**Background**

An aircraft factory moves finished single-aisle wings between build stations. Each wing must be picked up by its upper skin, with nothing bolted to it. The factory's lines and their suppliers need a crane-hung vacuum lifter for wings, about four a year.

**Goals**

- Lift a 4,000 kg wing and tilt it up to 5° along its length.
- Keep the net pull on the skin at any pad under 2.5 kN in normal lifting.
- Follow EN 13155: vacuum holds at least twice the load. After any one vacuum failure the wing stays held; after a mains failure, for 5 minutes.
- If all vacuum is lost, the wing must not fall.
- Be ready to grip within 2 minutes of switching on.
- Show the operator on the floor whether the grip is safe. Release must be deliberate, and impossible while the wing hangs.

**Constraints**

- Grip zone on the skin: 10.5 m long, 960 mm wide. The outboard 3.9 m falls 3° toward the tip; the inboard 3 m turns 3° toward the trailing edge. Heights vary by ±5 mm, and the chordwise radius goes down to 3.5 m. The gear-bay opening near the root may be passed through.
- The wing's centre of mass lies 5.7 m from the zone's outboard end.
- Two crane hooks, 2.1 m and 8.3 m from that end, carry at most 5 t each. Hook seat to skin: at most 2.4 m.
- Lifter mass: at most 3,500 kg.
- Supply: 400 V three-phase, 16 A. There is no compressed air at the crane.
- Between lifts it rests on two of the hall's trestles, with its seals clear of everything.
- Price aim: €150,000 each.
- The maker is a small lifting-gear fabricator. Its blast and paint booth takes 4.5 m, and its largest mill travels 1 m.

---

**What the skin allows**

The load is 4,000 × 9.81 = 39.2 kN, and the skin accepts 2.5 kN at a pad. Sixteen pads would carry 2.45 kN each, with nothing left for uneven heights. I take 24, at 1.64 kN each.

One failure must not drop the wing, so the pads belong to two separate vacuum circuits of twelve. I want about twice the load on one circuit alone. At 65 kPa that asks for 2 × 39.2 / (12 × 65) = 0.101 m² a pad. A plate of 470 × 330 mm has 0.104 m² inside its seal and holds 6.75 kN.

Two rows of such pads, 450 mm between centres, cover 920 of the 960 mm. They overlap in width by 20 mm, so I stagger the rows by 350 mm along the girder, which leaves 20 mm between neighbours. The circuits change sides from pair to pair. In each section both then have the same centre, and losing either leaves the wing nearly level.

**Two hooks and a girder that bends with the wing**

Hanging everything from one hook would need chains. At 60° over a 6.2 m spread they rise 5.4 m, and I have 2.4 m. So each hook carries its own short string of shackle, load cell, shackle, oval link and swivel eye on a low pedestal. From hook seat to skin this takes 2.1 m at the outboard hook, where the skin is lowest.

A single central box would need a crossarm for every leg. Two rails put the legs straight under their load, with cross tubes between them and room there for pipes and cables. The rails are stock S355 box, 350 × 150 × 8 mm, which is cheaper than a welded box.

Strength does not set that depth. Load and lifter bend the pair by about 20 kN m at most, or 15 MPa in the plain section and 19 MPa at a stem hole. The legs set it: their springs work inside the rail, and the highest bolt head rises 329 mm above the underside. The box's top wall starts at 342 mm; a 300 mm box would not hold them.

The booth asks for sections under 4.5 m. I make three, the longest 3.9 m, and put the two 3° bends at the splices by sawing the rail ends on the slant. Each splice has 20 mm flanges, eight M20 bolts and two spring pins. The flanges stand 20 mm below the rails, so the lifter parks on them.

**A leg that gives both ways**

Rigid pads would leave the high spots of the skin carrying the wing. Air cylinders need air that I don't have. Each leg is therefore a 30 mm chromed steel stem in two bronze bushes, with two springs. One of 42 N/mm inside the rail shares out the lifted load; one of 16.7 N/mm under the guide block takes the landing. Both act together, at 58.7 N/mm.

- **Normal lift.** The load's centre sits slightly inboard of the pads' centre, which adds about 5% at the root end. A 5 mm height error adds 0.29 kN. The worst pad pulls 2.0 kN. That puts the wing's centre of mass midway between the rows; each 10 mm off it, chordwise, adds at least 0.07 kN.
- **One circuit lost.** The worst leg carries about 3.4 kN, or 3.7 with a 5 mm height error. It draws down 33 mm, plus 5 for the skin, of the 40 mm available.
- **Landing.** A 3,100 kg lifter with slack hooks puts 1.27 kN on a leg on average. Its own weight is centred some 0.4 m outboard of the pads, so the outermost legs at the tip get about 1.6 kN. From their rest at 25 mm up, those stems rise to 52 mm. The stop is at 55, so a 5 mm high spot there can reach it. The slot must be made about 5 mm longer, and the guide block with it, as the slot already ends 3 mm below the block's top; until then the crane should keep a little of the weight.

Under the sloping tip section the legs stand on wedge seats, so their stems are plumb. Square to the rail, a full 95 mm stroke would drag the pad 5 mm along the skin. A 40 mm ball lets each pad tilt 12°. Bronze above it takes the pull, and an acetal cup below takes the push.

The seal is soft EPDM sponge, 8 mm proud of the rubber mat that bears on the skin. Its middle runs 215 mm from the pad's centre, so it reaches a skin of 215² / (2 × 8) ≈ 2,900 mm radius.

Pad plates are milled from 6061. Steel ones would add over 400 kg across 24 pads. Castings would still need the groove and recess machined, so at 96 a year I save the pattern.

**Losing vacuum without losing the wing**

Each circuit has its own tank and its own 40 m³/h dry vane pump. A tank holds about 370 litres and pumps down to 75 kPa in (0.37 / 0.0111) × ln(101/26) ≈ 45 s. The pump's ideal compression work peaks near 0.41 kW, against a 1.1 kW motor. A check valve at the tank keeps a torn pump hose from venting it, and the solenoid valve joins pads to tank when unpowered.

A valve at every pad would isolate one leak, but the price aim speaks against 24 of them. Without them, one open pad pulls its whole circuit down. That warns the operator before the lift; in the air it costs me half the grip.

Green shows only with both circuits above 65 kPa and the supply and safety chain healthy; otherwise a red lamp shows. The sounder goes with red, except while the hooks carry no wing. Release needs two keys on the hand transmitter held together, and load indicators that read no more than the lifter's own weight.

For total loss, four webbing slings are ratcheted taut round the wing, the root one through the gear bay. I estimate 21 kN in the worst leg, against hooks rated 3.15 t, or 31 kN.

Air runs in 40 mm square tubes under the cross tubes, with 12 mm hoses hanging in a bow to the pads and short hoses across the splices. Cables to the tip and root sensors pass through sleeved holes in the cross tubes.

**Four a year, in a small shop**

Plates are laser or plasma cut, bearers and sheet metal bent, tubes sawn. No mill here takes a girder section, so the leg seats are drilled and tapped before they are welded on, and the splice holes are drilled after welding. Tank heads are spun. Pumps, valves, switchgear and all rigging are bought.

Each section is welded, blasted and painted, then the three are bolted together. Plungers are built on the bench, pushed up into the rails and held by four M12 bolts. Pads follow from below on four M8 screws, which is also how a worn one comes off. Then come the tank sets, the cabinet, hoses and cables, and last the rigging. Three M30 holes across each pedestal top let me trim the roll before the proof load. For pump service the hood slides off backward.

**Check against the brief**

- **Rated load:** met by calculation for vacuum and rails. Legs, splices, pedestals and their welds must still be worked out at two and three times the load, as EN 13155 asks; proof load to come.
- **Tilt of 5°:** met; the links swing 10°. On one circuit the pads then need a friction coefficient of about 0.08 on average.
- **Skin pull:** 2.0 kN at the worst pad with the wing centred chordwise; not shown otherwise, and the buyer must give that centre.
- **Twice the load in vacuum:** met, 4.1 times in all and 3.4 at the worst pad.
- **One failure:** met, 2.06 times on average and about 1.8 at the worst pad.
- **Five minutes without mains:** to be tested. From 70 to 65 kPa each circuit may leak about 3.7 litres of free air a minute.
- **Total loss of vacuum:** to be tested; the sling force is an estimate, to be worked out first from the slings' slack and stretch.
- **Ready in 2 minutes:** met by calculation, about 45 s plus a 10 s hold. Open pads must be on a skin, or shut off by the valves, while the tanks pump down.
- **Signal and release:** to be tested; the circuit is laid out for both.
- **Grip zone, heights and radius:** met for gripping, 920 mm wide and 2.9 m radius; at landing a tip leg on a high spot may touch its stop, which stays open until the slot is changed.
- **Hooks:** met, about 4 t at most, at full tilt and with a 3,100 kg lifter.
- **Hook to skin:** met, 2.1 m.
- **Mass:** met on estimate. I allow 2,700 kg, but the pieces may add up to 3,100, so it must be weighed.
- **Supply:** met, two motors of 2.6 A. Starting together they draw 28 A for a moment; a 16 A breaker of curve B trips at once only above 48 A.
- **Parking:** on the splice flanges, with the tip's seals hanging 0.49 m below them; the lifter has no feet and depends on the trestles, whose height the buyer must confirm.
- **Booth and mill:** met, 3.9 m sections and only small pieces milled.
- **Price:** not costed. Stock box rails, one pad design and no pad valves serve it.

design.py (build123d, millimetres) builds the pieces and their assembly, and ends with product, the parts list, where each made piece names the folder of its shop programs. Its other words: bodies: what moves as one, the first standing still; joins: how the copies of a body hold; joints: a tree, each at 0 in the pose drawn; stops: copies that meet at the end of a range; loops: pins that close a linkage; springs: their two ends; cables: drawn only; order: each copy with the way it comes from, and how far; show: about six seconds of the product at work; stands: false if it is held, hung or bolted down; mounted: what a wall, door or bench holds; part_of: the larger machine; carries: the load of its use; yearly: how many are made in a year; spec: the ratings, loads, sizes and flows of such a product; drives: what moves each axis; tools: tool points with their payload. Part 1 of 4:

FILE: design.py
"""Vacuum lifting beam for an airliner wing: 4,000 kg on 24 pads, hung from two hoists of an overhead crane.

y runs along the girder from the wing's tip to its root, x across it toward the trailing edge.
"""

from collections import namedtuple
from math import atan2, ceil, cos, degrees, radians, sin, sqrt, tan

from build123d import *


# ---- Threads: major diameter, pitch. Pipe threads to ISO 228
M3, M5, M6, M8, M12, M16, M20, M30 = (3, 0.5), (5, 0.8), (6, 1), (8, 1.25), (12, 1.75), (16, 2), (20, 2.5), (30, 3.5)
M24, M56, M16_FINE, M22_FINE, M40_FINE = (24, 3), (56, 5.5), (16, 1.5), (22, 1.5), (40, 1.5)
G1, G34, G12, G38, G14 = (33.25, 2.309), (26.44, 1.814), (20.96, 1.814), (16.66, 1.337), (13.16, 1.337)
WELDED_CLEARANCE = 16  # for M12 between two welded frames
CLEARANCE = {M3: 3.2, M5: 5.5, M6: 6.6, M8: 9, M12: 13.5, M16: 17, M20: 22, M16_FINE: 16.5, M22_FINE: 22.5, M40_FINE: 40.5}

# ---- Girder: two box rails in three bolted sections
TOP = 1700  # rails' top over the wing's lowest point
RAIL_W, RAIL_H, RAIL_T, RAIL_R = 150, 350, 8, 16  # wall
RAIL_X = 225
INSIDE, OUTSIDE = RAIL_X - RAIL_W / 2, RAIL_X + RAIL_W / 2
SLOPE = 3  # the tip section falls with the wing
SWEEP = 3  # the root section turns toward the trailing edge
TIP_L, MID_L, ROOT_L = 3860, 3560, 2980
SPLICE_Y, FLANGE_T = 3900, 20
SPLICES = (SPLICE_Y, SPLICE_Y + MID_L + 2 * FLANGE_T)
STAGGER = 350  # the left legs stand behind the right ones
PAIRS = 4  # of legs in a section
STEM_HOLE = 65
CROSS_W, CROSS_H, CROSS_T, CROSS_R = 100, 200, 6, 12
CROSS_BOTTOM = -RAIL_R - CROSS_H
DUCT_D, DUCT_Z = 50, -RAIL_R - CROSS_H / 2  # cable way through cross tubes and cheeks
SLEEVE_D, SLEEVE_BORE, SLEEVE_OUT = 49.8, 44, 10  # conduit to EN 60423 that lines it
PLATE_T = 12
EAR_X, EAR_Z, EAR_H, EAR_TIP, EAR_HOLE = 340, -72, 96, 370, 20
EARS_Y = (280, 3400)  # on the middle section
EAR_BOSS = (54, 7)  # one on each face, to fill the shackle's jaw
FLANGE_X, FLANGE_RIM, FLANGE_R = 385, 20, 20  # the lifter is parked with the rims of its two splices on the hall's trestles, its seals in the air
SPLICE_BOLTS = [(s * x, z) for s in (1, -1) for x in (345, 112) for z in (-40, -310)]
SPLICE_PINS, SPLICE_PIN_D = [(s * 345, -RAIL_H / 2) for s in (1, -1)], 16
RAIL_WINDOW, MAIN_WINDOW = (110, 300), (150, 250)
HORN_X, HORN_TOP, HORN_FOOT = 530, 150, -250
HORN_SLOT, HORN_SLOT_AT = (250, 70), (295, 80)
RIB_TOP, RIB_FOOT, RIB_H, RIBS_Y = 60, 20, 300, (450, 1050, 1650)
TAB_W, TAB_H, TABS_Y = 25, 120, (2080, 2930)
HANDLE_D, HANDLE_L, HANDLE_OUT, HANDLE_R, HANDLE_Z = 16, 160, 60, 32, -150
HANDLE_HOLE = 16.25  # the ends go through the rail's wall

Section = namedtuple("Section", "frame length first_leg pitch main cross_tubes handles")
TIP = Section(Pos(0, SPLICE_Y - FLANGE_T, TOP - RAIL_H / 2) * Rot(SLOPE, 0, 0) * Pos(0, -TIP_L, RAIL_H / 2),
              TIP_L, 540, 900, (450, 3660), (CROSS_W / 2, 1000, 2850, 3560), (1100, 3500))
MID = Section(Pos(0, SPLICES[0] + FLANGE_T, TOP), MID_L, 230, 900, (200, 3360), (480, 1340, 2300, 3160), ())
ROOT = Section(Pos(0, SPLICES[1] + FLANGE_T, TOP) * Rot(0, 0, -SWEEP), ROOT_L, 330, 700, (200, 2700), (300, 1500, 2200, ROOT_L - CROSS_W / 2), (2100,))
SECTIONS = (TIP, MID, ROOT)

# ---- Vacuum mains under the cross tubes, circuit A on the left and B on the right
MAIN, MAIN_T, MAIN_R, MAIN_X, MAIN_CAP_T = 40, 4, 6, 40, 15
MAIN_Z = CROSS_BOTTOM - MAIN / 2
FEED_Y, FEED_HOLE = (280, 2080), 22  # on the middle section
OUTLET_HOLE, OUTLET_D, OUTLET_L = 12, 24, 14
DROP_D, MAIN_HOSE_D, PUMP_HOSE_D = 18, 34, 46  # outside; bores 12, 25 and 32
DROP_TAIL_L, MAIN_TAIL_L = 38, 55

# ---- Pedestals
PEDESTAL_W, PEDESTAL_L, PEDESTAL_FOOT, PEDESTAL_TOP_T = 400, 220, 380, 30
NEAR_PEDESTAL, FAR_PEDESTAL = (2090, 200), (780, 105)  # y on its section, height
CHEEK_Y = 100
TRIM, EYES_X = 65, (0, 10)  # pitch of three holes across each top, for trimming; the middle ones lie over the lifter's weight
CHEEK_HOLES, CHEEK_HOLES_DOWN = ((0, 55), (-94, 26), (94, 26)), 70

# ---- Leg; z from the rail's underside. All stems stand plumb, those under the tip section on wedges
GAP = 340  # to the wing's skin
STROKE = (-40, 55)
TILT, YAW = 12, 5
SEAT_W, SEAT_L, SEAT_T, SEAT_HOLE = 100, 130, 20, 60
GUIDE_W, GUIDE_H, GUIDE_BORE, GUIDE_EDGE, GUIDE_LEAD = 100, 140, 38, 2, 1
GUIDE_SPIGOT = 59.8  # pilots the block in its seat
GUIDE_GROOVE = (60, 81, 29)  # takes the landing spring's head: inside, outside, depth
GUIDE_RECESS = 11  # the lower bush sits so deep, within reach of the head that bores both seats from above
GUIDE_BOLTS, GUIDE_SINK = 75, (20, 17)  # square pitch; counterbore
GUIDE_BOTTOM = -SEAT_T - GUIDE_H
STOP_PIN, SLOT_W, SLOT_END = (10, 100), 11, 3  # the slot ends so far under the seat
SLOT_L = STROKE[1] - STROKE[0] + STOP_PIN[0]
SLOT_Z = -SEAT_T - SLOT_END - SLOT_L / 2
STOP_Z = SLOT_Z - sum(STROKE) / 2
BUSH_BORE, BUSH_D, BUSH_L, BUSH_FLANGE, BUSH_EDGE = 30, 38.05, 20, (54, 4), 0.5  # pressed in, 0.05 tight
STEM_BAR, STEM_D, STEM_L, STEM_LEAD = 30, 29.87, 500, (0.4, 2)  # 0.06 of play, once it is chromed and the bushes have closed by 0.03
STEM_TAPS, STEM_SINK = ((M20, 45, 55), (M16, 36, 44)), 1  # below and above: thread, its depth, the drill's depth; countersunk
CAP_D, CAP_T, CAP_EDGE = 54, 10, 2
PAD_L, PAD_W, PAD_T, PAD_R, PAD_EDGE = 470, 330, 25, 46, 1  # 0.104 m2 inside the seal: 6.75 kN at 65 kPa, and twice the rated load on one circuit
GROOVE_EDGE, GROOVE_W, GROOVE_DEPTH = 5, 30, 9
# The seal stands 8 proud of the mat: 0.5 kN of the 1.2 that a pad gets at landing shut it on a skin of 2.9 m radius. Vacuum squeezes it by 32%
SEAL_T, SEAL_GRIP = 25, 0.9  # wider than its groove on each side
MAT_L, MAT_W, MAT_T, MAT_R = 384, 244, 8, 10
MAT_SLOT, MAT_SLOT_PITCH, MAT_SLOTS, MAT_SPINE, MAT_HOLE = 10, 44, 8, 24, 18
PORT_AT = (-110, 60)
PAD_Z = -GAP + MAT_T + PAD_T  # the pad's top
BALL_Z, BALL_D, BALL_PLAY = -GAP + 52, 40, 0.2
WEDGE_RISE = BALL_Z - BALL_Z / cos(radians(SLOPE))  # a wedge is so much thicker than a seat, on the stem's axis
STUD_THREAD, STUD_EDGE, NECK_R = (23, 70), 1.5, 1.5  # from the ball's centre
SOCKET_D, SOCKET_FLANGE, SOCKET_PCD, SOCKET_TOP, SOCKET_EDGE = 56, (86, 12), 71, 18, 5
RECESS, SPIGOT, SOCKET_LEAD = (SOCKET_D, 6), (55.9, 5), 0.5
PAD_SCREW_L, PAD_SINK = 30, (15, 9)  # the pad is screwed to its socket from below
CUP_D, CUP_H, CUP_EDGE, CUP_HOLE = 39.8, 15, 0.5, 12  # the hole holds grease
BALL_PIN, BALL_PIN_OUT, BALL_SLOT = (8, 40), 26, (20, 13)
NUT_D, NUT_T, NUT_PILOT, NUT_Z, NUT_HOLE, NUT_EDGE = 80, 8, (62, 8), BALL_Z + 26, (5, 8), 1
STEM_Z = NUT_Z + NUT_T + NUT_PILOT[1]
Coil = namedtuple("Coil", "wire outer coils free foot head")  # oil-tempered SiCr wire, shot peened and preset; the ends are closed and ground
LOAD_SPRING = Coil(9, 54, 17.5, 306, BUSH_FLANGE[1], STEM_Z + STEM_L)  # 42 N/mm; 4 kN and 630 MPa at the stop
LANDING_SPRING = Coil(7.5, 78, 5.5, 166, NUT_Z + NUT_T, GUIDE_BOTTOM + GUIDE_GROOVE[2])  # 16.7 N/mm; 1.6 kN and 700 MPa at the stop
# Before its stops a leg pulls 3.8 kN, against 3.3 for the rated load on one circuit, and pushes 1.7 kN, against 1.2 for the lifter's weight
STEM_REST = 25  # where the two springs hold an empty pad

# ---- Bearers
BEARER_W, BEARER_T, BEARER_R, BEARER_TOP, BEARER_L = 100, 8, 10, 50, 900
CABINET_BEARER, BEARER_STUD_X = (-OUTSIDE, 500), -40
WELD_NUT_H, WELD_NUT_COLLAR, WELD_NUT_HOLE = 10, (14.8, 1.4), 15  # DIN 929

# ---- Tank and pump sets; y and z from the tank's middle
TANK_D, TANK_L, TANK_T = 610, 1100, 4
TANKS_Y, TANK_Z = (3150, 4950), 408
CROWN_R, KNUCKLE_R, SKIRT = TANK_D, 61, 20  # torispherical head, DIN 28011
BOSS_D, BOSS_H, BOSS_HOLE, BOSS_SPIGOT, BOSS_EDGE = 48, 26, 40, (39.8, 4), 1
SADDLE_Y, SADDLE_W, SADDLE_H, SADDLE_FOOT, SADDLE_T, SADDLE_R, SADDLE_BOLT_X = 350, 520, 185, 90, 6, 8, 215
SADDLE_WEB = 45  # behind the bolts
DECK_W, DECK_L, DECK_T, DECK_R, DECK_Z = 466, 680, 6, 8, 382
DECK_FOOT = sqrt((TANK_D / 2) ** 2 - (DECK_W / 2 - DECK_T) ** 2)
DECK_GLAND = (160, 280)
HOOD_T, HOOD_R, HOOD_H, HOOD_LAP = 1.5, 30, 425, 45
FRONT_T, FRONT_PLAY = 3, 0.5  # the front stands on the deck, and the hood slides onto it from behind
HOOD_SCREWS = (250, -28)  # y, z from the deck's top
HOOD_VENT, HOOD_VENT_PITCH, HOOD_VENTS, HOOD_VENT_Z, HOOD_OUTLET_Y = (130, 8), (170, 22), (2, 9), 170, -130
INLET_Y, HOOD_SLOT = -200, 50
FAN_DUCT, GRILLE_PITCH, GRILLE_SLOTS = (203, 85), 14, 13  # reaches over the motor's cowl, so that the fan draws only outside air
GRIP, GRIP_AT, GRIP_RIM, GRIP_BARB = (120, 50, 25), (40, 340), 6, 0.5  # a sunk grip in each side: window and depth; y, z
OUTLET_Y, EXHAUST_ELBOW, EXHAUST_HOLE, SILENCER = -144, (45, 30), 50, (44, 65, 210)  # the exhaust leaves under the deck
MOUNT_D, MOUNT_H, MOUNT_STUD, MOUNTS = 40, 30, 23, [(x, y) for x in (-140, 140) for y in (-190, 160)]
PUMP_AXIS, PUMP_FOOT_T, PUMP_INLET, PUMP_OUTLET = 135, 10, 150, 125
RELIEF_AT = (-35, INLET_Y, 128)
PUMP_Z = DECK_Z + MOUNT_H + PUMP_AXIS
MOTOR_GLAND = (DECK_GLAND[0], 130, 0)  # from the pump's axis
CHECK_L = 70
FILTER_D, FILTER_L, FILTER_Z, FILTER_TAIL = 190, 220, 1045, 165
FILTER_SEAT = PUMP_Z + PUMP_INLET
HOSE_BOW = (-440, 700)
HOSE_ELBOW = (45, 38)  # out and up
VALVE_L, VALVE_DROP, VALVE_LIFT, VALVE_PLUG = 110, 40, 8, (60, 105)
MANIFOLD, MANIFOLD_L, MANIFOLD_PORT = 60, 90, 55
MANIFOLD_PORTS = (((0, 0, 0), (0, 1, 0), (G1, 18, 24), (20, MANIFOLD_PORT + 8)),  # place, way, tap, passage: from the valve,
                  ((0, MANIFOLD_PORT, -MANIFOLD / 2), (0, 0, 1), (G1, 18, 24), None),  # to the main,
                  ((MANIFOLD / 2, MANIFOLD_PORT, 0), (-1, 0, 0), (G14, 14.5, 17), (5, 25)),  # the gauge,
                  ((0, MANIFOLD_PORT, MANIFOLD / 2), (0, 0, -1), (G14, 14.5, 17), (5, 25)))  # and the switch
TANK_BLOCK_L, NIPPLE_L = 70, 12  # between tank and valve, for the tank's gauge and the pump's switch
TANK_BLOCK_PORTS = (((0, 0, 0), (0, 1, 0), (G1, 18, 24), (20, TANK_BLOCK_L / 2 + 8)), ((0, TANK_BLOCK_L, 0), (0, -1, 0), (G1, 18, 24), None),
                    *[((x, TANK_BLOCK_L / 2, z), *port) for (x, _, z), *port in MANIFOLD_PORTS[2:]])
SENSOR_L = 75
KNUCKLE = atan2(TANK_D / 2 - TANK_T - KNUCKLE_R, sqrt((CROWN_R - KNUCKLE_R) ** 2 - (TANK_D / 2 - TANK_T - KNUCKLE_R) ** 2))
CROWN_Z = SKIRT - (CROWN_R - KNUCKLE_R) * cos(KNUCKLE)  # the crown's centre
HEAD_H = CROWN_Z + sqrt((CROWN_R + TANK_T) ** 2 - (BOSS_HOLE / 2) ** 2)  # to the rim of its hole
TANK_BLOCK_Y = TANK_L / 2 + HEAD_H + BOSS_H + NIPPLE_L
VALVE_Y = TANK_BLOCK_Y + TANK_BLOCK_L + VALVE_L / 2

# ---- Cabinet; from the middle of its floor, the door toward +x
CABINET_AT = (280, 6700, BEARER_TOP)
CAB_D, CAB_L, CAB_H, CAB_T, CAB_R, CAB_LIP, LID_T = 400, 1000, 1050, 1.5, 2, 25, 2
LID_SLIT = 1  # beside the bend of roof and floor, shut by the seam
DOOR_D, DOOR_GAP = 20, 2
FRAME, FRAME_T, FRAME_R, FRAME_IN = 15, 1.5, 3, 14  # square tube that stiffens the door and carries its gasket
UPRIGHT_L, CROSSBAR_L = CAB_H - 2 * FRAME_IN + FRAME, CAB_L - 2 * FRAME_IN - FRAME
GASKET = (10, 8)  # shut, it is squeezed by 2.5
CAB_FRONT = CAB_D / 2 - DOOR_D - DOOR_GAP
CAB_BOLTS = [(x, y) for x in (-150, 130) for y in (-350, 350)]
VENT, VENT_WINDOW, VENT_SCREWS, VENT_T, VENT_PILOT = (200, 250), (160, 200), (176, 226), 14, 3.2
VENTS = (((60, 800), -1), ((0, 250), 1))  # x and z, which end wall
GLAND_PLATE, GLAND_WINDOW, GLAND_Z, GLAND_PITCH, GLANDS, GLAND_X, GLAND_L = (330, 80, 4), (304, 50), 110, 34, 9, -11, 25
GLANDS_X = [(k - (GLANDS - 1) / 2) * GLAND_PITCH for k in range(GLANDS)]
BEACON_X, BEACON_OUT, BEACON_WIRE_Z = 33, 65, 962
SHELF_Z, SHELF_W, SHELF_L, SHELF_LEG, SHELF_T, SHELF_R, SHELF_HOLE = 1015, 110, 120, 85, 4, 5, 34
INLET_AT, INLET_H = (-80, -350), 330
ANTENNA_AT = (60, 950)
HINGE_Z, HINGE_OUT, DOOR_OPENS = (150, 900), 9, 120
LOCK_AT, LOCK_L, TONGUE = (-445, 525), DOOR_D + DOOR_GAP + CAB_T, (20, 46, 4)
STOP_AT, BUTTON_L = (60, 600), 45  # a second stop button for service, in the far wall
STUD_AT, BOND_AT, LUG_L = (400, 120), (-350, 130), 24  # earth studs: inside on back wall and door, outside for the girder
STAY_ROOF, STAY_DOOR, STAY_SAG = (130, -50), (110, 990), 330  # the door's check cord
POST, POST_T, POST_R, POST_L, POST_Y, POST_HOLES = 20, 3, 4.5, 750, 420, 690  # square tubes behind the panel
RIVET_NUT, CLINCH_HOLE = (9, 14), 6.4  # M6 in the posts, M5 in the panel
PANEL, PANEL_Z = (900, 750, 3), 575
PANEL_X = -CAB_D / 2 + CAB_T + POST + PANEL[2]  # its face
PANEL_BOLTS = [(s * POST_Y, PANEL_Z + t * POST_HOLES / 2) for s in (1, -1) for t in (1, -1)]
DIN_W, DIN_H, DIN_SCREW_END, DIN_SPAN = 35, 7.5, 12, 230  # EN 60715; the longest span between two screws
TERMINAL_PITCH, TERMINAL_D, TERMINAL_ROW, SHOULDER = 12, 9, 0.39, 0.7  # the rows and their shoulder, as shares of height and depth
POWER_Z, CONTROL_Z, FIELD_Z = 550, 800, 300
LONG_RAIL, SHORT_RAIL, RAIL_START = 760, 480, -380
DIN_RAILS = ((POWER_Z, LONG_RAIL), (CONTROL_Z, SHORT_RAIL), (FIELD_Z, SHORT_RAIL))
Device = namedtuple("Device", "y z width height depth")  # switchgear on the rails
STARTERS = (Device(-320, POWER_Z, 45, 170, 100), Device(-260, POWER_Z, 45, 170, 100))
PHASE_MONITOR = Device(-190, POWER_Z, 23, 90, 100)
BUSBAR = Device(-60, POWER_Z, 130, 90, 60)
ISOLATOR = Device(100, POWER_Z, 70, 90, 80)
SUPPLY = Device(250, POWER_Z, 110, 130, 125)
RELEASE_RELAY = Device(-345, CONTROL_Z, 45, 100, 115)
SAFETY_RELAY = Device(-290, CONTROL_Z, 45, 100, 115)
LOAD_MONITOR = Device(-32, CONTROL_Z, 45, 90, 60)
PLC = Device(-140, CONTROL_Z, 160, 100, 75)
RADIO = Device(30, CONTROL_Z, 70, 90, 60)
TERMINALS = Device(-140, FIELD_Z, 420, 60, 55)
BATTERY, BATTERY_SCREWS = Device(270, 320, 200, 150, 105), 230
BOARD, BOARD_R, BOARD_AT, BOARD_HOLES, STANDOFF_L = (160, 70, 2.4), 3, (300, CONTROL_Z), (150, 60), 10
BOARD_TERMINALS = [(-63 + 18 * k, -29) for k in range(8)]  # supply, two vacuum switches, ready, green, red, sounder, no load

# ---- Red lamp on the tip section
LAMP_Y, LAMP_BOX, LAMP_SCREWS = 200, (85, 75), 115

# ---- Rigging
EYE_R, EYE_BAR, EYE_Z, EYE_PLAY = 52, 44, 60, 1
LINK_BAR, LINK_W, LINK_H = 36, 178, 264  # on its centre line
# All shackles stay rigged and swing under load, so each has a bolt, a nut and a split pin: EN 13889 type X, ISO 1234
Shackle = namedtuple("Shackle", "bar bow length jaw pin ear pitch nut split split_length")
SHACKLE, SLING_SHACKLE = Shackle(38, 83, 255, 76, 42, 90, 4.5, 21, 8, 63), Shackle(16, 30, 125, 27, 19, 40, 2.54, 10, 4, 32)
SHACKLE_PLAY = 0.5  # of a bolt in its holes
CELL_L, CELL_EYE = 425, 110
CELL_W, CELL_T, CELL_WAIST = 190, 112, (160, 60)  # the gauged waist, which holds the case
CASE, CASE_R, CASE_Z, CASE_TURN = (255, 290, 165), 40, -135, -15
BEZEL_T, WINDOW, WINDOW_R, GLASS_RIM = 20, (185, 95), 12, 4  # the display's rim lies in a rebate
BEZEL_SCREWS, BEZEL_SINK, BEZEL_TAP = [(s * 102, t * 57) for s in (1, -1) for t in (1, -1)], (11, 7), 14
HOOK_R, HOOK_BAR, HOOK_TIP, HOOK_DROP = 78, 64, 110, 383
LATCH_OPENS = 26  # until it meets the back of the hook
SHEAVE_X, COVER_R, COVER_W, ROPE_R, ROPE_D = 150, 230, 76, 190, 14
SWING = 10  # of a link in its eye
HOIST = 1000  # each hook up and down; the crane's hoists run the hall's whole height
CRANE_Z, ROPE_L = 5900, 200  # where the ropes leave the hoists
HOOK_SHANK, AXLE_D, AXLE_CAP_T = 100, 60, 6
SLING_EYE, SLING_BAR, SLING_SHANK = (74, 108), 18, 100
SLING_HOOK, SLING_HOOK_BAR, SLING_TIP = 32, 28, 45
LOOP_W, LOOP_L, SLING_D = 70, 150, 26  # webbing in its padded sleeve, drawn round
RATCHET_RING, RATCHET_W, RATCHET_L = (16, 70, 90), 88, 240  # draws the sling taut round the wing, on the side of the leading edge
WING_CLEAR = 80  # between mats and skin, once the slings are let out and the beam is raised

# ---- The wing that it carries
SKIN = TOP - RAIL_H - GAP
WING_KNEE = SPLICE_Y - FLANGE_T + (RAIL_H / 2 + GAP) * tan(radians(SLOPE) / 2)
# Leading edge, the flat crown from and to, trailing edge, the crown's height, depth, and the rear spar's two edges as shares of it
Rib = namedtuple("Rib", "y lead fore aft trail top depth upper lower")
WING = (Rib(-2000, -290, -130, 740, 890, 438, 195, 0.15, 0.98),
        Rib(380, -600, -480, 480, 670, SKIN - (WING_KNEE - 380) * tan(radians(SLOPE)), 290, 0.15, 0.6),
        Rib(WING_KNEE, -1180, -480, 480, 610, SKIN, 430, 0.15, 0.6),
        Rib(7520, -1750, -480, 480, 690, SKIN, 650, 0.1, 0.6),
        Rib(10450, -2000, -330, 640, 1990, SKIN, 950, 0.25, 0.6),
        Rib(11000, -2050, -330, 640, 2330, SKIN, SKIN, 0.26, 0.6))
WING_NOSE = 0.4  # share of the depth
WING_SKIN, REAR_SPAR = 12, 85
GEAR_BAY_X, GEAR_BAY_Y = (1100, 1400), (10350, 10650)  # the opening through which the root sling goes down
HINGE_RIB_T, HINGE_RIB_R, HINGE_RIB_HOLE = 40, 55, 50
HINGE_RIBS = ((-1200, 1080, 400), (-600, 1010, 570), (900, 1130, 720), (1800, 1230, 690), (2600, 990, 780), (3400, 1240, 870),
              (5000, 1200, 850), (6200, 1600, 350), (8500, 1410, 740))  # for aileron, spoilers and flaps: y, and x and z of the eye

UP = (Align.CENTER, Align.CENTER, Align.MIN)
DOWN = (Align.CENTER, Align.CENTER, Align.MAX)
CUT = Mode.SUBTRACT


def legs_y(section, side):
    """Where the legs stand along the right (1) or left (-1) rail of a section."""
    return [section.first_leg + k * section.pitch + (STAGGER if side < 0 else 0) for k in range(PAIRS)]


def outlets_y(section):
    return [y + STAGGER / 2 for y in legs_y(section, 1)]


def rail_top(y):
    """The height of the rails' top over that of the middle section."""
    return min(0, RAIL_H / 2 * (1 / cos(radians(SLOPE)) - 1) - (SPLICE_Y - FLANGE_T - y) * tan(radians(SLOPE)))


def core(thread):
    """The tap drill of a thread."""
    return {G1: 30.75, G34: 24.5, G12: 19, G38: 15.25, G14: 11.8, M8: 6.8, M12: 10.2}.get(thread, thread[0] - thread[1])


# ======== Features that many pieces share ========

def rod(d, start, end, mode=Mode.ADD):
    """A round bar between two points, or a bore."""
    way = Vector(end) - Vector(start)
    with Locations(Plane(start, z_dir=way)):
        Cylinder(d / 2, way.length, align=UP, mode=mode)


def hexagon(across, start, end, mode=Mode.ADD):
    """A hexagon between two points, by its size across the flats."""
    way = Vector(end) - Vector(start)
    with BuildSketch(Plane(start, z_dir=way)) as flats:
        RegularPolygon(across / 2, 6, major_radius=False)
    extrude(flats.sketch, way.length, dir=way, mode=mode)


def slab(x, y, z, mode=Mode.ADD):
    """A block between two values on each axis."""
    with Locations((sum(x) / 2, sum(y) / 2, sum(z) / 2)):
        Box(abs(x[1] - x[0]), abs(y[1] - y[0]), abs(z[1] - z[0]), mode=mode)


def drilled_hole(d, at, way, depth, point=118):
    """A blind hole with the drill's point."""
    end = Vector(at) + Vector(way) * depth
    rod(d, at, end, CUT)
    with Locations(Plane(end, z_dir=way)):
        Cone(d / 2, 0, d / 2 / tan(radians(point / 2)), align=UP, mode=CUT)


def blind_tap(tap, at, way, point=118):
    """A tapped blind hole: thread, its depth, the drill's depth."""
    (thread, depth, drilled), at, way = tap, Vector(at), Vector(way)
    rod(thread[0], at, at + way * depth, CUT)
    drilled_hole(core(thread), at, way, drilled, point)


def half_section(*points):
    """The outline (radius, z) of a turned piece."""
    with BuildSketch(Plane.XZ) as outline:
        with BuildLine():
            Polyline(*points, close=True)
        make_face()
    return outline.sketch


def strip(plane, corners, t, r):
    """The section of bent sheet whose outer face runs through the corners, turning left at each."""
    with BuildSketch(plane) as section:
        with BuildLine():
            FilletPolyline(*corners, radius=r + t)
            offset(amount=t, side=Side.LEFT)
        make_face()
    return section.sketch


def box_section(w, h, t, r, plane):
    with BuildSketch(plane) as section:
        RectangleRounded(w, h, r)
        RectangleRounded(w - 2 * t, h - 2 * t, r - t, mode=CUT)
    return section.sketch


# ======== Girder ========

def rail_start(section, side):
    """Where a rail's axis begins: the root section's rails start on the slant."""
    return side * RAIL_X * tan(radians(SWEEP)) if section is ROOT else 0


def handle_holes(section):
    return [(y, RAIL_H / 2 + HANDLE_Z + end * HANDLE_L / 2) for y in section.handles for end in (1, -1)]


def rail(section, side):
    with BuildPart() as tube:
        start, end = rail_start(section, side), section.length
        extrude(box_section(RAIL_W, RAIL_H, RAIL_T, RAIL_R, Plane.XZ.offset(RAIL_W)), end + 2 * RAIL_W, dir=(0, 1, 0))
        split(bisect_by=Plane((0, start, 0), z_dir=(-tan(radians(SWEEP)) * (section is ROOT), 1, 0)))
        split(bisect_by=Plane((0, end, 0), z_dir=(0, -1, tan(radians(SLOPE)) * (section is TIP))))
        with Locations(*[Pos(0, y, -RAIL_H / 2) for y in legs_y(section, side)]):
            Cylinder(STEM_HOLE / 2, 2 * RAIL_T, align=UP, mode=CUT)
        for y, z in handle_holes(section):
            rod(HANDLE_HOLE, (0, y, z), (side * RAIL_W, y, z), CUT)
        if section is TIP and side > 0:
            with Locations(*[Pos(0, LAMP_Y + s * LAMP_SCREWS / 2, RAIL_H / 2) for s in (1, -1)]):
                Hole(M6[0] / 2, 2 * RAIL_T)
    return tube.part


def make_tip_rail_right():
    return rail(TIP, 1)


def make_tip_rail_left():
    return rail(TIP, -1)


def make_middle_rail_right():
    return rail(MID, 1)


def make_middle_rail_left():
    return rail(MID, -1)


def make_root_rail_right():
    return rail(ROOT, 1)


def make_root_rail_left():
    return rail(ROOT, -1)


def make_cross_tube():
    with BuildPart() as tube:
        extrude(box_section(CROSS_W, CROSS_H, CROSS_T, CROSS_R, Plane.YZ), INSIDE, both=True)
        with Locations(Plane.XZ):
            Hole(DUCT_D / 2)
    return tube.part


def make_end_plate():
    with BuildPart() as plate:
        with BuildSketch():
            with Locations((0, -RAIL_H / 2)):
                RectangleRounded(2 * OUTSIDE, RAIL_H, RAIL_R)
            with Locations((0, EAR_Z)):
                RectangleRounded(2 * EAR_TIP, EAR_H, RAIL_R)
            with Locations((EAR_X, EAR_Z), (-EAR_X, EAR_Z)):
                Circle(EAR_HOLE / 2, mode=CUT)
        extrude(amount=PLATE_T)
    return plate.part


def flange(horns):
    with BuildPart() as plate:
        with BuildSketch() as outline:
            bottom = -RAIL_H - FLANGE_RIM
            edge = [(FLANGE_X, HORN_FOOT), (HORN_X, FLANGE_RIM), (HORN_X, HORN_TOP)] if horns else [(FLANGE_X, FLANGE_RIM)]
            Polygon((FLANGE_X, bottom), *edge, *[(-x, z) for x, z in edge[::-1]], (-FLANGE_X, bottom), align=None)
            fillet(outline.vertices(), FLANGE_R)
            with Locations((RAIL_X, -RAIL_H / 2), (-RAIL_X, -RAIL_H / 2)):
                RectangleRounded(*RAIL_WINDOW, FLANGE_R, mode=CUT)
            with Locations((0, -RAIL_H / 2)):
                RectangleRounded(*MAIN_WINDOW, FLANGE_R, mode=CUT)
            if horns:
                with Locations(*[(s * HORN_SLOT_AT[0], HORN_SLOT_AT[1]) for s in (1, -1)]):
                    SlotOverall(*HORN_SLOT, mode=CUT)
        extrude(amount=FLANGE_T)
        with Locations(*SPLICE_BOLTS):
            Hole(CLEARANCE[M20] / 2)
        with Locations(*SPLICE_PINS):
            Hole(SPLICE_PIN_D / 2)
    return plate.part


def make_splice_flange():
    return flange(horns=False)


def make_horn_flange():
    return flange(horns=True)


def make_sling_ear():
    with BuildPart() as ear:
        with BuildSketch() as outline:
            with Locations((OUTSIDE, EAR_Z)):
                Rectangle(EAR_TIP - OUTSIDE, EAR_H, align=(Align.MIN, Align.CENTER))
            fillet(outline.vertices().group_by(Axis.X)[-1], RAIL_R)
            with Locations((EAR_X, EAR_Z)):
                Circle(EAR_HOLE / 2, mode=CUT)
        extrude(amount=PLATE_T)
    return ear.part


def make_ear_boss():
    with BuildPart() as boss:
        Cylinder(EAR_BOSS[0] / 2, EAR_BOSS[1], align=UP)
        Hole(EAR_HOLE / 2)
    return boss.part


def gusset(top, foot, height):
    with BuildPart() as plate:
        with BuildSketch() as outline:
            Polygon((0, 0), (0, -height), (foot, -height), (top, 0), align=None)
            fillet(outline.vertices().filter_by(lambda v: v.X > 0), PLATE_T / 2)
        extrude(amount=PLATE_T)
    return plate.part


def make_side_rib():
    return gusset(RIB_TOP, RIB_FOOT, RIB_H)


def make_side_tab():
    return gusset(TAB_W, TAB_W, TAB_H)


def make_handle():
    with BuildPart() as bow:
        with BuildLine(Plane.XZ) as path:
            FilletPolyline((-RAIL_T, -HANDLE_L / 2), (HANDLE_OUT, -HANDLE_L / 2), (HANDLE_OUT, HANDLE_L / 2), (-RAIL_T, HANDLE_L / 2), radius=HANDLE_R)
        with BuildSketch(Plane((-RAIL_T, 0, -HANDLE_L / 2), z_dir=(1, 0, 0))):
            Circle(HANDLE_D / 2)
        sweep(path=path.line)
    return bow.part


def cheek(height):
    """A pedestal's front or back. Its tongue goes down between the rails and ties them."""
    with BuildPart() as plate:
        with BuildSketch():
            Rectangle(PEDESTAL_W - 2 * PLATE_T, height - PEDESTAL_TOP_T, align=(Align.CENTER, Align.MIN))
            Rectangle(2 * INSIDE, -CROSS_BOTTOM, align=(Align.CENTER, Align.MAX))
            for x, d in CHEEK_HOLES:
                with Locations((x, height - CHEEK_HOLES_DOWN)):
                    Circle(d / 2, mode=CUT)
            with Locations((0, DUCT_Z)):
                Circle(DUCT_D / 2, mode=CUT)
        extrude(amount=PLATE_T)
    return plate.part


def make_near_cheek():
    return cheek(NEAR_PEDESTAL[1])


def make_far_cheek():
    return cheek(FAR_PEDESTAL[1])


def pedestal_side(height):
    with BuildPart() as plate:
        with BuildSketch():
            edge = [(PEDESTAL_FOOT / 2, 0), (PEDESTAL_FOOT / 2, PLATE_T), (PEDESTAL_L / 2, height - PEDESTAL_TOP_T)]
            Polygon(*edge, *[(-y, z) for y, z in edge[::-1]], align=None)
        extrude(amount=PLATE_T)
    return plate.part


def make_near_pedestal_side():
    return pedestal_side(NEAR_PEDESTAL[1])


def make_far_pedestal_side():
    return pedestal_side(FAR_PEDESTAL[1])


def eye_holes(middle):
    return [(middle + k * TRIM, 0) for k in (-1, 0, 1)]


def pedestal_top(middle):
    with BuildPart() as plate:
        with BuildSketch():
            RectangleRounded(PEDESTAL_W, PEDESTAL_L, PLATE_T / 2)
        extrude(amount=-PEDESTAL_TOP_T)
        with Locations(*eye_holes(middle)):  # for the lifting point
            Hole(M30[0] / 2)
    return plate.part


def make_pedestal_top():
    return pedestal_top(EYES_X[0])


def make_far_pedestal_top():
    return pedestal_top(EYES_X[1])


def bearer(span, y, bolts_x, stud_x=None):
    """A channel across the rails, open below. Its legs are cut to the rails' slope, so that its top is level."""
    with BuildPart() as channel:
        front, back = (rail_top(y + edge) - BEARER_TOP for edge in (BEARER_T - BEARER_W / 2, BEARER_W / 2))
        corners = (BEARER_W / 2, back), (BEARER_W / 2, 0), (-BEARER_W / 2, 0), (-BEARER_W / 2, front)
        extrude(strip(Plane.YZ.offset(span[0]), corners, BEARER_T, BEARER_R), span[1] - span[0], dir=(1, 0, 0))
        with Locations(*[(x, 0) for x in bolts_x]):
            Hole(WELD_NUT_HOLE / 2, BEARER_T)
        if stud_x:
            with Locations((stud_x, 0)):
                Hole(M6[0] / 2, BEARER_T)
    return channel.part


def tank_bearer(y):
    return bearer((-BEARER_L / 2, BEARER_L / 2), y, (-SADDLE_BOLT_X, SADDLE_BOLT_X))


def make_tall_bearer():
    return tank_bearer(TANKS_Y[0] - SADDLE_Y)


def make_low_bearer():
    return tank_bearer(TANKS_Y[0] + SADDLE_Y)


def make_level_bearer():
    return tank_bearer(TANKS_Y[1])


def make_cabinet_bearer():
    return bearer(CABINET_BEARER, CABINET_AT[1], {CABINET_AT[0] + x for x, _ in CAB_BOLTS}, BEARER_STUD_X)


def main(section, feed=None):
    """A length of vacuum main, with an outlet below for each pair of legs, and the feed on top."""
    with BuildPart() as tube:
        start, end = section.main
        extrude(box_section(MAIN, MAIN, MAIN_T, MAIN_R, Plane.XZ.offset(-start)), end - start, dir=(0, 1, 0))
        with Locations(*[Pos(0, y, -MAIN / 2) for y in outlets_y(section)]):
            Cylinder(OUTLET_HOLE / 2, 2 * MAIN_T, align=UP, mode=CUT)
        if feed:
            with Locations((0, feed, MAIN / 2)):
                Hole(FEED_HOLE / 2, 2 * MAIN_T)
    return tube.part


def make_tip_main():
    return main(TIP)


def make_feed_main_a():
    return main(MID, FEED_Y[0])


def make_feed_main_b():
    return main(MID, FEED_Y[1])


def make_root_main():
    return main(ROOT)


def make_main_cap():
    with BuildPart() as cap:
        Box(MAIN, MAIN, MAIN_CAP_T, align=UP)
        Hole(G34[0] / 2)
    return cap.part


# ======== Leg ========

def leg_seat(slope, rise):
    with BuildPart() as seat:
        with Locations((0, 0, -SEAT_T)):
            Box(SEAT_W, SEAT_L, 2 * SEAT_T, align=UP)
        split(bisect_by=Plane((0, 0, rise), z_dir=(0, tan(radians(slope)), -1)))
        Hole(SEAT_HOLE / 2)
        with GridLocations(GUIDE_BOLTS, GUIDE_BOLTS, 2, 2):
            Hole(M12[0] / 2)
    return seat.part


def make_leg_seat():
    return leg_seat(0, 0)


def make_wedge_seat():
    """Its top follows the sloping rail, and its underside is level."""
    return leg_seat(SLOPE, WEDGE_RISE)


def make_guide_block():
    """Stands on its lower face. The stop pin runs in the slot."""
    with BuildPart() as block:
        Box(GUIDE_W, GUIDE_W, GUIDE_H, align=UP)
        chamfer(block.edges().filter_by(Axis.Z), GUIDE_EDGE)
        Cylinder(GUIDE_SPIGOT / 2, GUIDE_H + SEAT_T, align=UP)
        Cylinder(GUIDE_GROOVE[1] / 2, GUIDE_RECESS, align=UP, mode=CUT)
        Hole(GUIDE_BORE / 2)
        circles = block.edges().filter_by(GeomType.CIRCLE)
        chamfer(circles.group_by(Axis.Z)[-1] + circles.group_by(SortBy.RADIUS)[0].sort_by(Axis.Z)[:1], GUIDE_LEAD)
        with BuildSketch():
            Circle(GUIDE_GROOVE[1] / 2)
            Circle(GUIDE_GROOVE[0] / 2, mode=CUT)
        extrude(amount=GUIDE_GROOVE[2], mode=CUT)
        with Locations(Plane.XY.reverse()), GridLocations(GUIDE_BOLTS, GUIDE_BOLTS, 2, 2):
            CounterBoreHole(CLEARANCE[M12] / 2, GUIDE_SINK[0] / 2, GUIDE_SINK[1])
        with BuildSketch(Plane.XZ):
            with Locations((0, SLOT_Z - GUIDE_BOTTOM)):
                SlotOverall(SLOT_L, SLOT_W, rotation=90)
        extrude(amount=GUIDE_W, both=True, mode=CUT)
    return block.part


def make_bush():
    """The flange's underside is z = 0. The upper bush's flange carries the load spring."""
    with BuildPart() as bush:
        Cylinder(BUSH_D / 2, BUSH_L, align=DOWN)
        Cylinder(BUSH_FLANGE[0] / 2, BUSH_FLANGE[1], align=UP)
        Hole(BUSH_BORE / 2)
        ends = bush.edges().filter_by(GeomType.CIRCLE).group_by(Axis.Z)
        chamfer(ends[0] + ends[-1], BUSH_EDGE)
    return bush.part


def make_stem():
    with BuildPart() as stem:
        r, tip = STEM_D / 2, STEM_D / 2 - STEM_LEAD[0]
        revolve(half_section((0, 0), (tip, 0), (r, STEM_LEAD[1]), (r, STEM_L - STEM_LEAD[1]), (tip, STEM_L), (0, STEM_L)))
        blind_tap(STEM_TAPS[0], (0, 0, 0), (0, 0, 1))
        blind_tap(STEM_TAPS[1], (0, 0, STEM_L), (0, 0, -1))
        ends = stem.edges().filter_by(GeomType.CIRCLE).group_by(Axis.Z)
        chamfer([end.sort_by(SortBy.RADIUS)[0] for end in (ends[0], ends[-1])], STEM_SINK)
        with Locations(Plane.XZ), Locations((0, STOP_Z - STEM_Z)):
            Hole(STOP_PIN[0] / 2)
    return stem.part


def coil(spring):
    with BuildPart() as tube:
        Cylinder(spring.outer / 2, spring.head - spring.foot, align=UP)
        Hole(spring.outer / 2 - spring.wire)
    return tube.part


def make_load_spring():
    return coil(LOAD_SPRING)


def make_landing_spring():
    return coil(LANDING_SPRING)


def make_spring_cap():
    with BuildPart() as cap:
        Cylinder(CAP_D / 2, CAP_T, align=UP)
        chamfer(cap.edges().sort_by(Axis.Z)[-1], CAP_EDGE)
        Hole(CLEARANCE[M16] / 2)
    return cap.part


def make_spring_nut():
    """Carries the landing spring. It locks the ball stud, once a bench jig has set its height and lined its pin up with the stop pin."""
    with BuildPart() as nut:
        Cylinder(NUT_D / 2, NUT_T, align=UP)
        Cylinder(NUT_PILOT[0] / 2, NUT_T + NUT_PILOT[1], align=UP)
        ends = nut.edges().filter_by(GeomType.CIRCLE).group_by(Axis.Z)
        chamfer(ends[0] + ends[-1], NUT_EDGE)
        Hole(M20[0] / 2)
        for s in (1, -1):  # for a hook spanner
            drilled_hole(NUT_HOLE[0], (s * NUT_D / 2, 0, NUT_T / 2), (-s, 0, 0), NUT_HOLE[1])
    return nut.part


def make_ball_stud():
    with BuildPart() as stud:
        Sphere((BALL_D - BALL_PLAY) / 2)
        Cylinder(M20[0] / 2, STUD_THREAD[1], align=UP)
        fillet(stud.edges().filter_by(lambda e: e.is_closed and e.length > M20[0]).sort_by(Axis.Z)[0], NECK_R)
        chamfer(stud.edges().sort_by(Axis.Z)[-1], STUD_EDGE)
        with Locations(Plane.XZ):  # takes a tommy bar, and then the pin
            Hole(BALL_PIN[0] / 2)
    return stud.part


def socket_mouth():
    """The cone that the stud's neck meets at full tilt: radius and z at the ball, and at the top."""
    lean = radians(TILT)
    neck = M20[0] / 2 + NECK_R / 4
    low = sqrt((BALL_D / 2) ** 2 - neck ** 2)
    return (neck * cos(lean) + low * sin(lean), low * cos(lean) - neck * sin(lean)), (neck / cos(lean) + SOCKET_TOP * tan(lean), SOCKET_TOP)


def make_ball_socket():
    """About the ball's centre. The pin in its slot keeps the pad from spinning, and is driven out through the hole opposite."""
    seat = PAD_Z - BALL_Z
    with BuildPart() as socket:
        with BuildSketch(Plane.XZ):
            with BuildLine():
                lip, rim = socket_mouth()
                Polyline(lip, rim, (SOCKET_D / 2 - SOCKET_EDGE, SOCKET_TOP), (SOCKET_D / 2, SOCKET_TOP - SOCKET_EDGE),
                         (SOCKET_D / 2, seat + SOCKET_FLANGE[1]), (SOCKET_FLANGE[0] / 2, seat + SOCKET_FLANGE[1]), (SOCKET_FLANGE[0] / 2, seat),
                         (SPIGOT[0] / 2, seat), (SPIGOT[0] / 2, seat - SPIGOT[1]), (BALL_D / 2, seat - SPIGOT[1]), (BALL_D / 2, 0))
                RadiusArc((BALL_D / 2, 0), lip, -BALL_D / 2)
            make_face()
        revolve()
        chamfer(socket.edges().group_by(Axis.Z)[0].filter_by(GeomType.CIRCLE), SOCKET_LEAD)
        with PolarLocations(SOCKET_PCD / 2, 4, 45):
            Hole(M8[0] / 2)
        with BuildSketch(Plane.XZ):
            SlotOverall(*BALL_SLOT, rotation=90)
        extrude(amount=SOCKET_D, mode=CUT)
        rod(BALL_PIN[0], (0, 0, 0), (0, SOCKET_D, 0), CUT)
    return socket.part


def make_thrust_cup():
    """About the ball's centre. It takes the push of landing."""
    with BuildPart() as cup:
        with Locations((0, 0, PAD_Z - RECESS[1] - BALL_Z)):
            Cylinder(CUP_D / 2, CUP_H, align=UP)
        chamfer(cup.edges().sort_by(Axis.Z)[-1], CUP_EDGE)
        Sphere(BALL_D / 2, mode=CUT)
        Hole(CUP_HOLE / 2)
    return cup.part


def seal_track(wider=0):
    with BuildSketch() as track:
        for inset, mode in ((GROOVE_EDGE - wider, Mode.ADD), (GROOVE_EDGE + GROOVE_W + wider, CUT)):
            RectangleRounded(PAD_L - 2 * inset, PAD_W - 2 * inset, PAD_R - inset, mode=mode)
    return track.sketch


def make_pad_plate():
    """Lies on its underside."""
    with BuildPart() as plate:
        with BuildSketch():
            RectangleRounded(PAD_L, PAD_W, PAD_R)
        extrude(amount=PAD_T)
        chamfer(plate.edges().group_by(Axis.Z)[-1], PAD_EDGE)
        extrude(seal_track(), GROOVE_DEPTH, mode=CUT)
        with Locations((0, 0, PAD_T)):
            Hole(RECESS[0] / 2, RECESS[1])
        chamfer(plate.edges(Select.LAST).sort_by(Axis.Z)[-1], SOCKET_LEAD)
        with Locations(Plane.XY.reverse()), PolarLocations(SOCKET_PCD / 2, 4, 45):
            CounterBoreHole(CLEARANCE[M8] / 2, PAD_SINK[0] / 2, PAD_SINK[1])
        with Locations(PORT_AT):
            Hole(G12[0] / 2)
    return plate.part


def make_pad_seal():
    with BuildPart() as seal:
        extrude(seal_track(SEAL_GRIP), SEAL_T)
    return seal.part


def make_pad_mat():
    """Bears on the skin. Its slots lead the air to the port."""
    with BuildPart() as mat:
        with BuildSketch():
            RectangleRounded(MAT_L, MAT_W, MAT_R)
            with GridLocations(MAT_SLOT_PITCH, MAT_W, MAT_SLOTS, 2):
                SlotOverall(MAT_W - MAT_SPINE, MAT_SLOT, rotation=90, mode=CUT)
            with PolarLocations(SOCKET_PCD / 2, 4, 45):
                Circle(MAT_HOLE / 2, mode=CUT)
        extrude(amount=MAT_T)
    return mat.part


# ======== Tank, deck and hood ========

def make_tank_shell():
    """Along y, the seam on top under the deck. The pump's hose enters on the left, the drain is below."""
    with BuildPart() as shell:
        with BuildSketch(Plane.XZ):
            Circle(TANK_D / 2)
            Circle(TANK_D / 2 - TANK_T, mode=CUT)
        extrude(amount=TANK_L / 2, both=True)
        rod(BOSS_HOLE, (0, INLET_Y, 0), (-TANK_D, INLET_Y, 0), CUT)
        rod(BOSS_HOLE, (0, 0, 0), (0, 0, -TANK_D), CUT)
    return shell.part


def make_tank_head():
    with BuildPart() as head:
        with BuildSketch(Plane.XZ):
            with BuildLine():
                for wall in (0, TANK_T):
                    side = TANK_D / 2 - TANK_T + wall
                    Line((side, 0), (side, SKIRT))
                    CenterArc((side - KNUCKLE_R - wall, SKIRT), KNUCKLE_R + wall, 0, 90 - degrees(KNUCKLE))
                    CenterArc((0, CROWN_Z), CROWN_R + wall, 90 - degrees(KNUCKLE), degrees(KNUCKLE))
                Line((TANK_D / 2 - TANK_T, 0), (TANK_D / 2, 0))
                Line((0, CROWN_Z + CROWN_R), (0, CROWN_Z + CROWN_R + TANK_T))
            make_face()
        revolve()
        Hole(BOSS_HOLE / 2)
    return head.part


def make_tank_boss():
    with BuildPart() as boss:
        Cylinder(BOSS_D / 2, BOSS_H, align=UP)
        chamfer(boss.edges().sort_by(Axis.Z)[-1], BOSS_EDGE)
        Cylinder(BOSS_SPIGOT[0] / 2, BOSS_SPIGOT[1], align=DOWN)
        Hole(G1[0] / 2)
    return boss.part


def make_saddle():
    """Stands on its foot, between its two bolts."""
    with BuildPart() as saddle:
        corners = (SADDLE_WEB - SADDLE_FOOT, 0), (SADDLE_WEB, 0), (SADDLE_WEB, SADDLE_H)
        extrude(strip(Plane.YZ, corners, SADDLE_T, SADDLE_R), SADDLE_W / 2, both=True)
        with Locations(Plane.XZ), Locations((0, TANK_Z - BEARER_TOP)):
            Hole(TANK_D / 2, SADDLE_FOOT * 2)
        with GridLocations(2 * SADDLE_BOLT_X, 0, 2, 1):
            Cylinder(WELDED_CLEARANCE / 2, SADDLE_T, align=UP, mode=CUT)
    return saddle.part


def make_pump_deck():
    """Its top is z = 0."""
    with BuildPart() as deck:
        foot = DECK_FOOT - DECK_Z
        corners = (DECK_W / 2, foot), (DECK_W / 2, 0), (-DECK_W / 2, 0), (-DECK_W / 2, foot)
        extrude(strip(Plane.XZ, corners, DECK_T, DECK_R), DECK_L / 2, both=True)
        with Locations(*MOUNTS):
            Hole(CLEARANCE[M8] / 2)
        with Locations(DECK_GLAND):
            Hole(M16_FINE[0] / 2)
        with Locations((PUMP_OUTLET + EXHAUST_ELBOW[0], OUTLET_Y)):
            Hole(EXHAUST_HOLE / 2)
        with Locations(Plane.YZ), Locations(*[(s * HOOD_SCREWS[0], HOOD_SCREWS[1]) for s in (1, -1)]):
            Hole(M6[0] / 2)
    return deck.part

def make_hood():
    """About the deck's top. Its sides lap the deck's. The cooling air leaves on the left; the slot lets it slide off past the filter's stem."""
    with BuildPart() as hood:
        side = DECK_W / 2 + HOOD_T
        corners = (side, -HOOD_LAP), (side, HOOD_H), (-side, HOOD_H), (-side, -HOOD_LAP)
        extrude(strip(Plane.XZ, corners, HOOD_T, HOOD_R), DECK_L / 2, both=True)
        with BuildSketch(), Locations((0, -DECK_L / 2)):
            SlotCenterToCenter(DECK_L + 2 * INLET_Y, HOOD_SLOT, rotation=90)
        extrude(amount=HOOD_H, mode=CUT)
        with Locations(Plane.YZ), Locations(*[(s * HOOD_SCREWS[0], HOOD_SCREWS[1]) for s in (1, -1)]):
            Hole(CLEARANCE[M6] / 2)
        with BuildSketch(Plane.YZ), Locations(GRIP_AT):
            RectangleRounded(*GRIP[:2], GRIP_RIM)
        extrude(amount=side, both=True, mode=CUT)
        with BuildSketch(Plane.YZ.offset(-side)), Locations((HOOD_OUTLET_Y, HOOD_VENT_Z)), GridLocations(*HOOD_VENT_PITCH, *HOOD_VENTS):
            SlotOverall(*HOOD_VENT)
        extrude(amount=HOOD_T, mode=CUT)
    return hood.part


def hood_end(play):
    with BuildSketch() as outline:
        Rectangle(DECK_W - 2 * play, HOOD_H - HOOD_T - play, align=(Align.CENTER, Align.MIN))
        fillet(outline.vertices().group_by(Axis.Y)[-1], HOOD_R - play)
    return outline.sketch


def make_hood_front():
    with BuildPart() as panel:
        extrude(hood_end(FRONT_PLAY), FRONT_T)
    return panel.part


def make_hood_back():
    """Its round grille lies within the fan's duct."""
    with BuildPart() as panel:
        with BuildSketch():
            add(hood_end(0))
            for z in [(k - GRILLE_SLOTS // 2) * GRILLE_PITCH for k in range(GRILLE_SLOTS)]:
                with Locations((0, PUMP_Z - DECK_Z + z)):
                    SlotOverall(round(2 * sqrt((FAN_DUCT[0] / 2 - HOOD_VENT[1]) ** 2 - z ** 2)), HOOD_VENT[1], mode=CUT)
        extrude(amount=HOOD_T)
    return panel.part


def make_fan_duct():
    with BuildPart() as duct:
        Cylinder(FAN_DUCT[0] / 2, FAN_DUCT[1], align=UP)
        Hole(FAN_DUCT[0] / 2 - HOOD_T)
    return duct.part


def manifold(length, ports):
    with BuildPart() as block:
        with BuildSketch(Plane.XZ):
            Rectangle(MANIFOLD, MANIFOLD)
        extrude(amount=-length)
        for at, way, tap, passage in ports:
            blind_tap(tap, at, way)
            if passage:
                drilled_hole(passage[0], at, way, passage[1])
    return block.part


def make_manifold():
    return manifold(MANIFOLD_L, MANIFOLD_PORTS)


def make_tank_manifold():
    return manifold(TANK_BLOCK_L, TANK_BLOCK_PORTS)


# ======== Cabinet ========

def end_wall(end):
    """The outer face of the near (-1) or far (1) end wall, with the cabinet's x and z."""
    return Plane.XZ.offset(-end * CAB_L / 2)


def make_cabinet_body():
    with BuildPart() as body:
        back, half = -CAB_D / 2, CAB_L / 2
        corners = (CAB_FRONT, half - CAB_LIP), (CAB_FRONT, half), (back, half), (back, -half), (CAB_FRONT, -half), (CAB_FRONT, CAB_LIP - half)
        extrude(strip(Plane.XY.offset(LID_T), corners, CAB_T, CAB_R), CAB_H - 2 * LID_T, dir=(0, 0, 1))
        for at, end in VENTS:
            with BuildSketch(end_wall(end)), Locations(at):
                RectangleRounded(*VENT_WINDOW, 5)
                with GridLocations(*VENT_SCREWS, 2, 2):
                    Circle(VENT_PILOT / 2)
        with BuildSketch(end_wall(-1)):
            with Locations((GLAND_X, GLAND_Z)):
                RectangleRounded(*GLAND_WINDOW, 5)
            with Locations((BEACON_X, BEACON_WIRE_Z)):
                Circle(CLEARANCE[M16_FINE] / 2)
        with BuildSketch(end_wall(1)), Locations(ANTENNA_AT, STOP_AT):
            Circle(CLEARANCE[M22_FINE] / 2)
        with BuildSketch(Plane.YZ.offset(back)), Locations(STUD_AT, BOND_AT):
            Circle(M6[0] / 2)
        extrude(amount=CAB_T, both=True, mode=CUT)
    return body.part


def lid(way, holes):
    """Floor (1) or roof (-1), about its outer face, with a lip for the door's gasket."""
    with BuildPart() as plate:
        corners = (-CAB_D / 2, 0), (CAB_FRONT, 0), (CAB_FRONT, CAB_LIP)
        extrude(strip(Plane.XZ, corners, LID_T, CAB_R), CAB_L / 2, both=True)
        for s in (1, -1):  # the corners stay flat, and cover the body's lips
            bend, corner = (CAB_FRONT - CAB_R - 2 * LID_T, CAB_FRONT), s * (CAB_L / 2 - CAB_LIP)
            slab(bend, (corner, s * CAB_L / 2), (0, CAB_LIP), CUT)
            slab(bend, (corner + s * LID_SLIT, s * CAB_L / 2), (0, LID_T))
        for at, d in holes:
            with Locations(at):
                Hole(d / 2)
        if way < 0:
            mirror(about=Plane.XY, mode=Mode.REPLACE)
    return plate.part


def make_cabinet_floor():
    return lid(1, [(at, WELDED_CLEARANCE) for at in CAB_BOLTS])


def make_cabinet_roof():
    return lid(-1, [(INLET_AT, CLEARANCE[M40_FINE]), (STAY_ROOF, M6[0])])


def make_door():
    """A pan about its outer face, x = 0, with the cabinet's y and z."""
    with BuildPart() as door:
        bend, half = CAB_R + CAB_T, CAB_L / 2
        sides = (-DOOR_D, -half), (0, -half), (0, half), (-DOOR_D, half)
        extrude(strip(Plane.XY.offset(bend), sides, CAB_T, CAB_R), CAB_H - 2 * bend, dir=(0, 0, 1))
        ends = (-DOOR_D, 0), (0, 0), (0, CAB_H), (-DOOR_D, CAB_H)
        extrude(strip(Plane.XZ, ends, CAB_T, CAB_R), half - bend, both=True)
        with Locations(Plane.YZ), Locations(LOCK_AT, (ISOLATOR.y, ISOLATOR.z)):
            Hole(CLEARANCE[M22_FINE] / 2)
        with Locations(Plane.YZ), Locations(STUD_AT, STAY_DOOR):
            Hole(M6[0] / 2)
    return door.part


def frame_tube(length):
    with BuildPart() as tube:
        extrude(box_section(FRAME, FRAME, FRAME_T, FRAME_R, Plane.XZ), length / 2, both=True)
    return tube.part


def make_door_upright():
    return frame_tube(UPRIGHT_L)


def make_door_crossbar():
    return frame_tube(CROSSBAR_L)


def make_gland_plate():
    with BuildPart() as plate:
        with BuildSketch():
            RectangleRounded(*GLAND_PLATE[:2], 5)
        extrude(amount=GLAND_PLATE[2])
        with Locations(*[(x, 0) for x in GLANDS_X]):
            Hole(M16_FINE[0] / 2)
    return plate.part


def make_beacon_shelf():
    """About the corner between its top and the wall. The beacon's gland stands through its leg."""
    with BuildPart() as shelf:
        extrude(strip(Plane.YZ, ((0, -SHELF_LEG), (0, 0), (-SHELF_L, 0)), SHELF_T, SHELF_R), SHELF_W / 2, both=True)
        with Locations(Plane.XZ), Locations((0, BEACON_WIRE_Z - SHELF_Z)):
            Hole(SHELF_HOLE / 2)
        with Locations((0, -BEACON_OUT)):
            Hole(CLEARANCE[M22_FINE] / 2)
    return shelf.part


def make_panel_post():
    with BuildPart() as post:
        extrude(box_section(POST, POST, POST_T, POST_R, Plane.XZ), POST_L / 2, both=True)
        with Locations((0, 0, POST / 2)), GridLocations(0, POST_HOLES, 1, 2):
            Hole(RIVET_NUT[0] / 2, 2 * POST_T)
    return post.part


def din_holes(length):
    between = length - 2 * DIN_SCREW_END
    spans = ceil(between / DIN_SPAN)
    return [DIN_SCREW_END + k * between / spans for k in range(spans + 1)]


def din_screws():
    return [(RAIL_START + y, z) for z, length in DIN_RAILS for y in din_holes(length)]
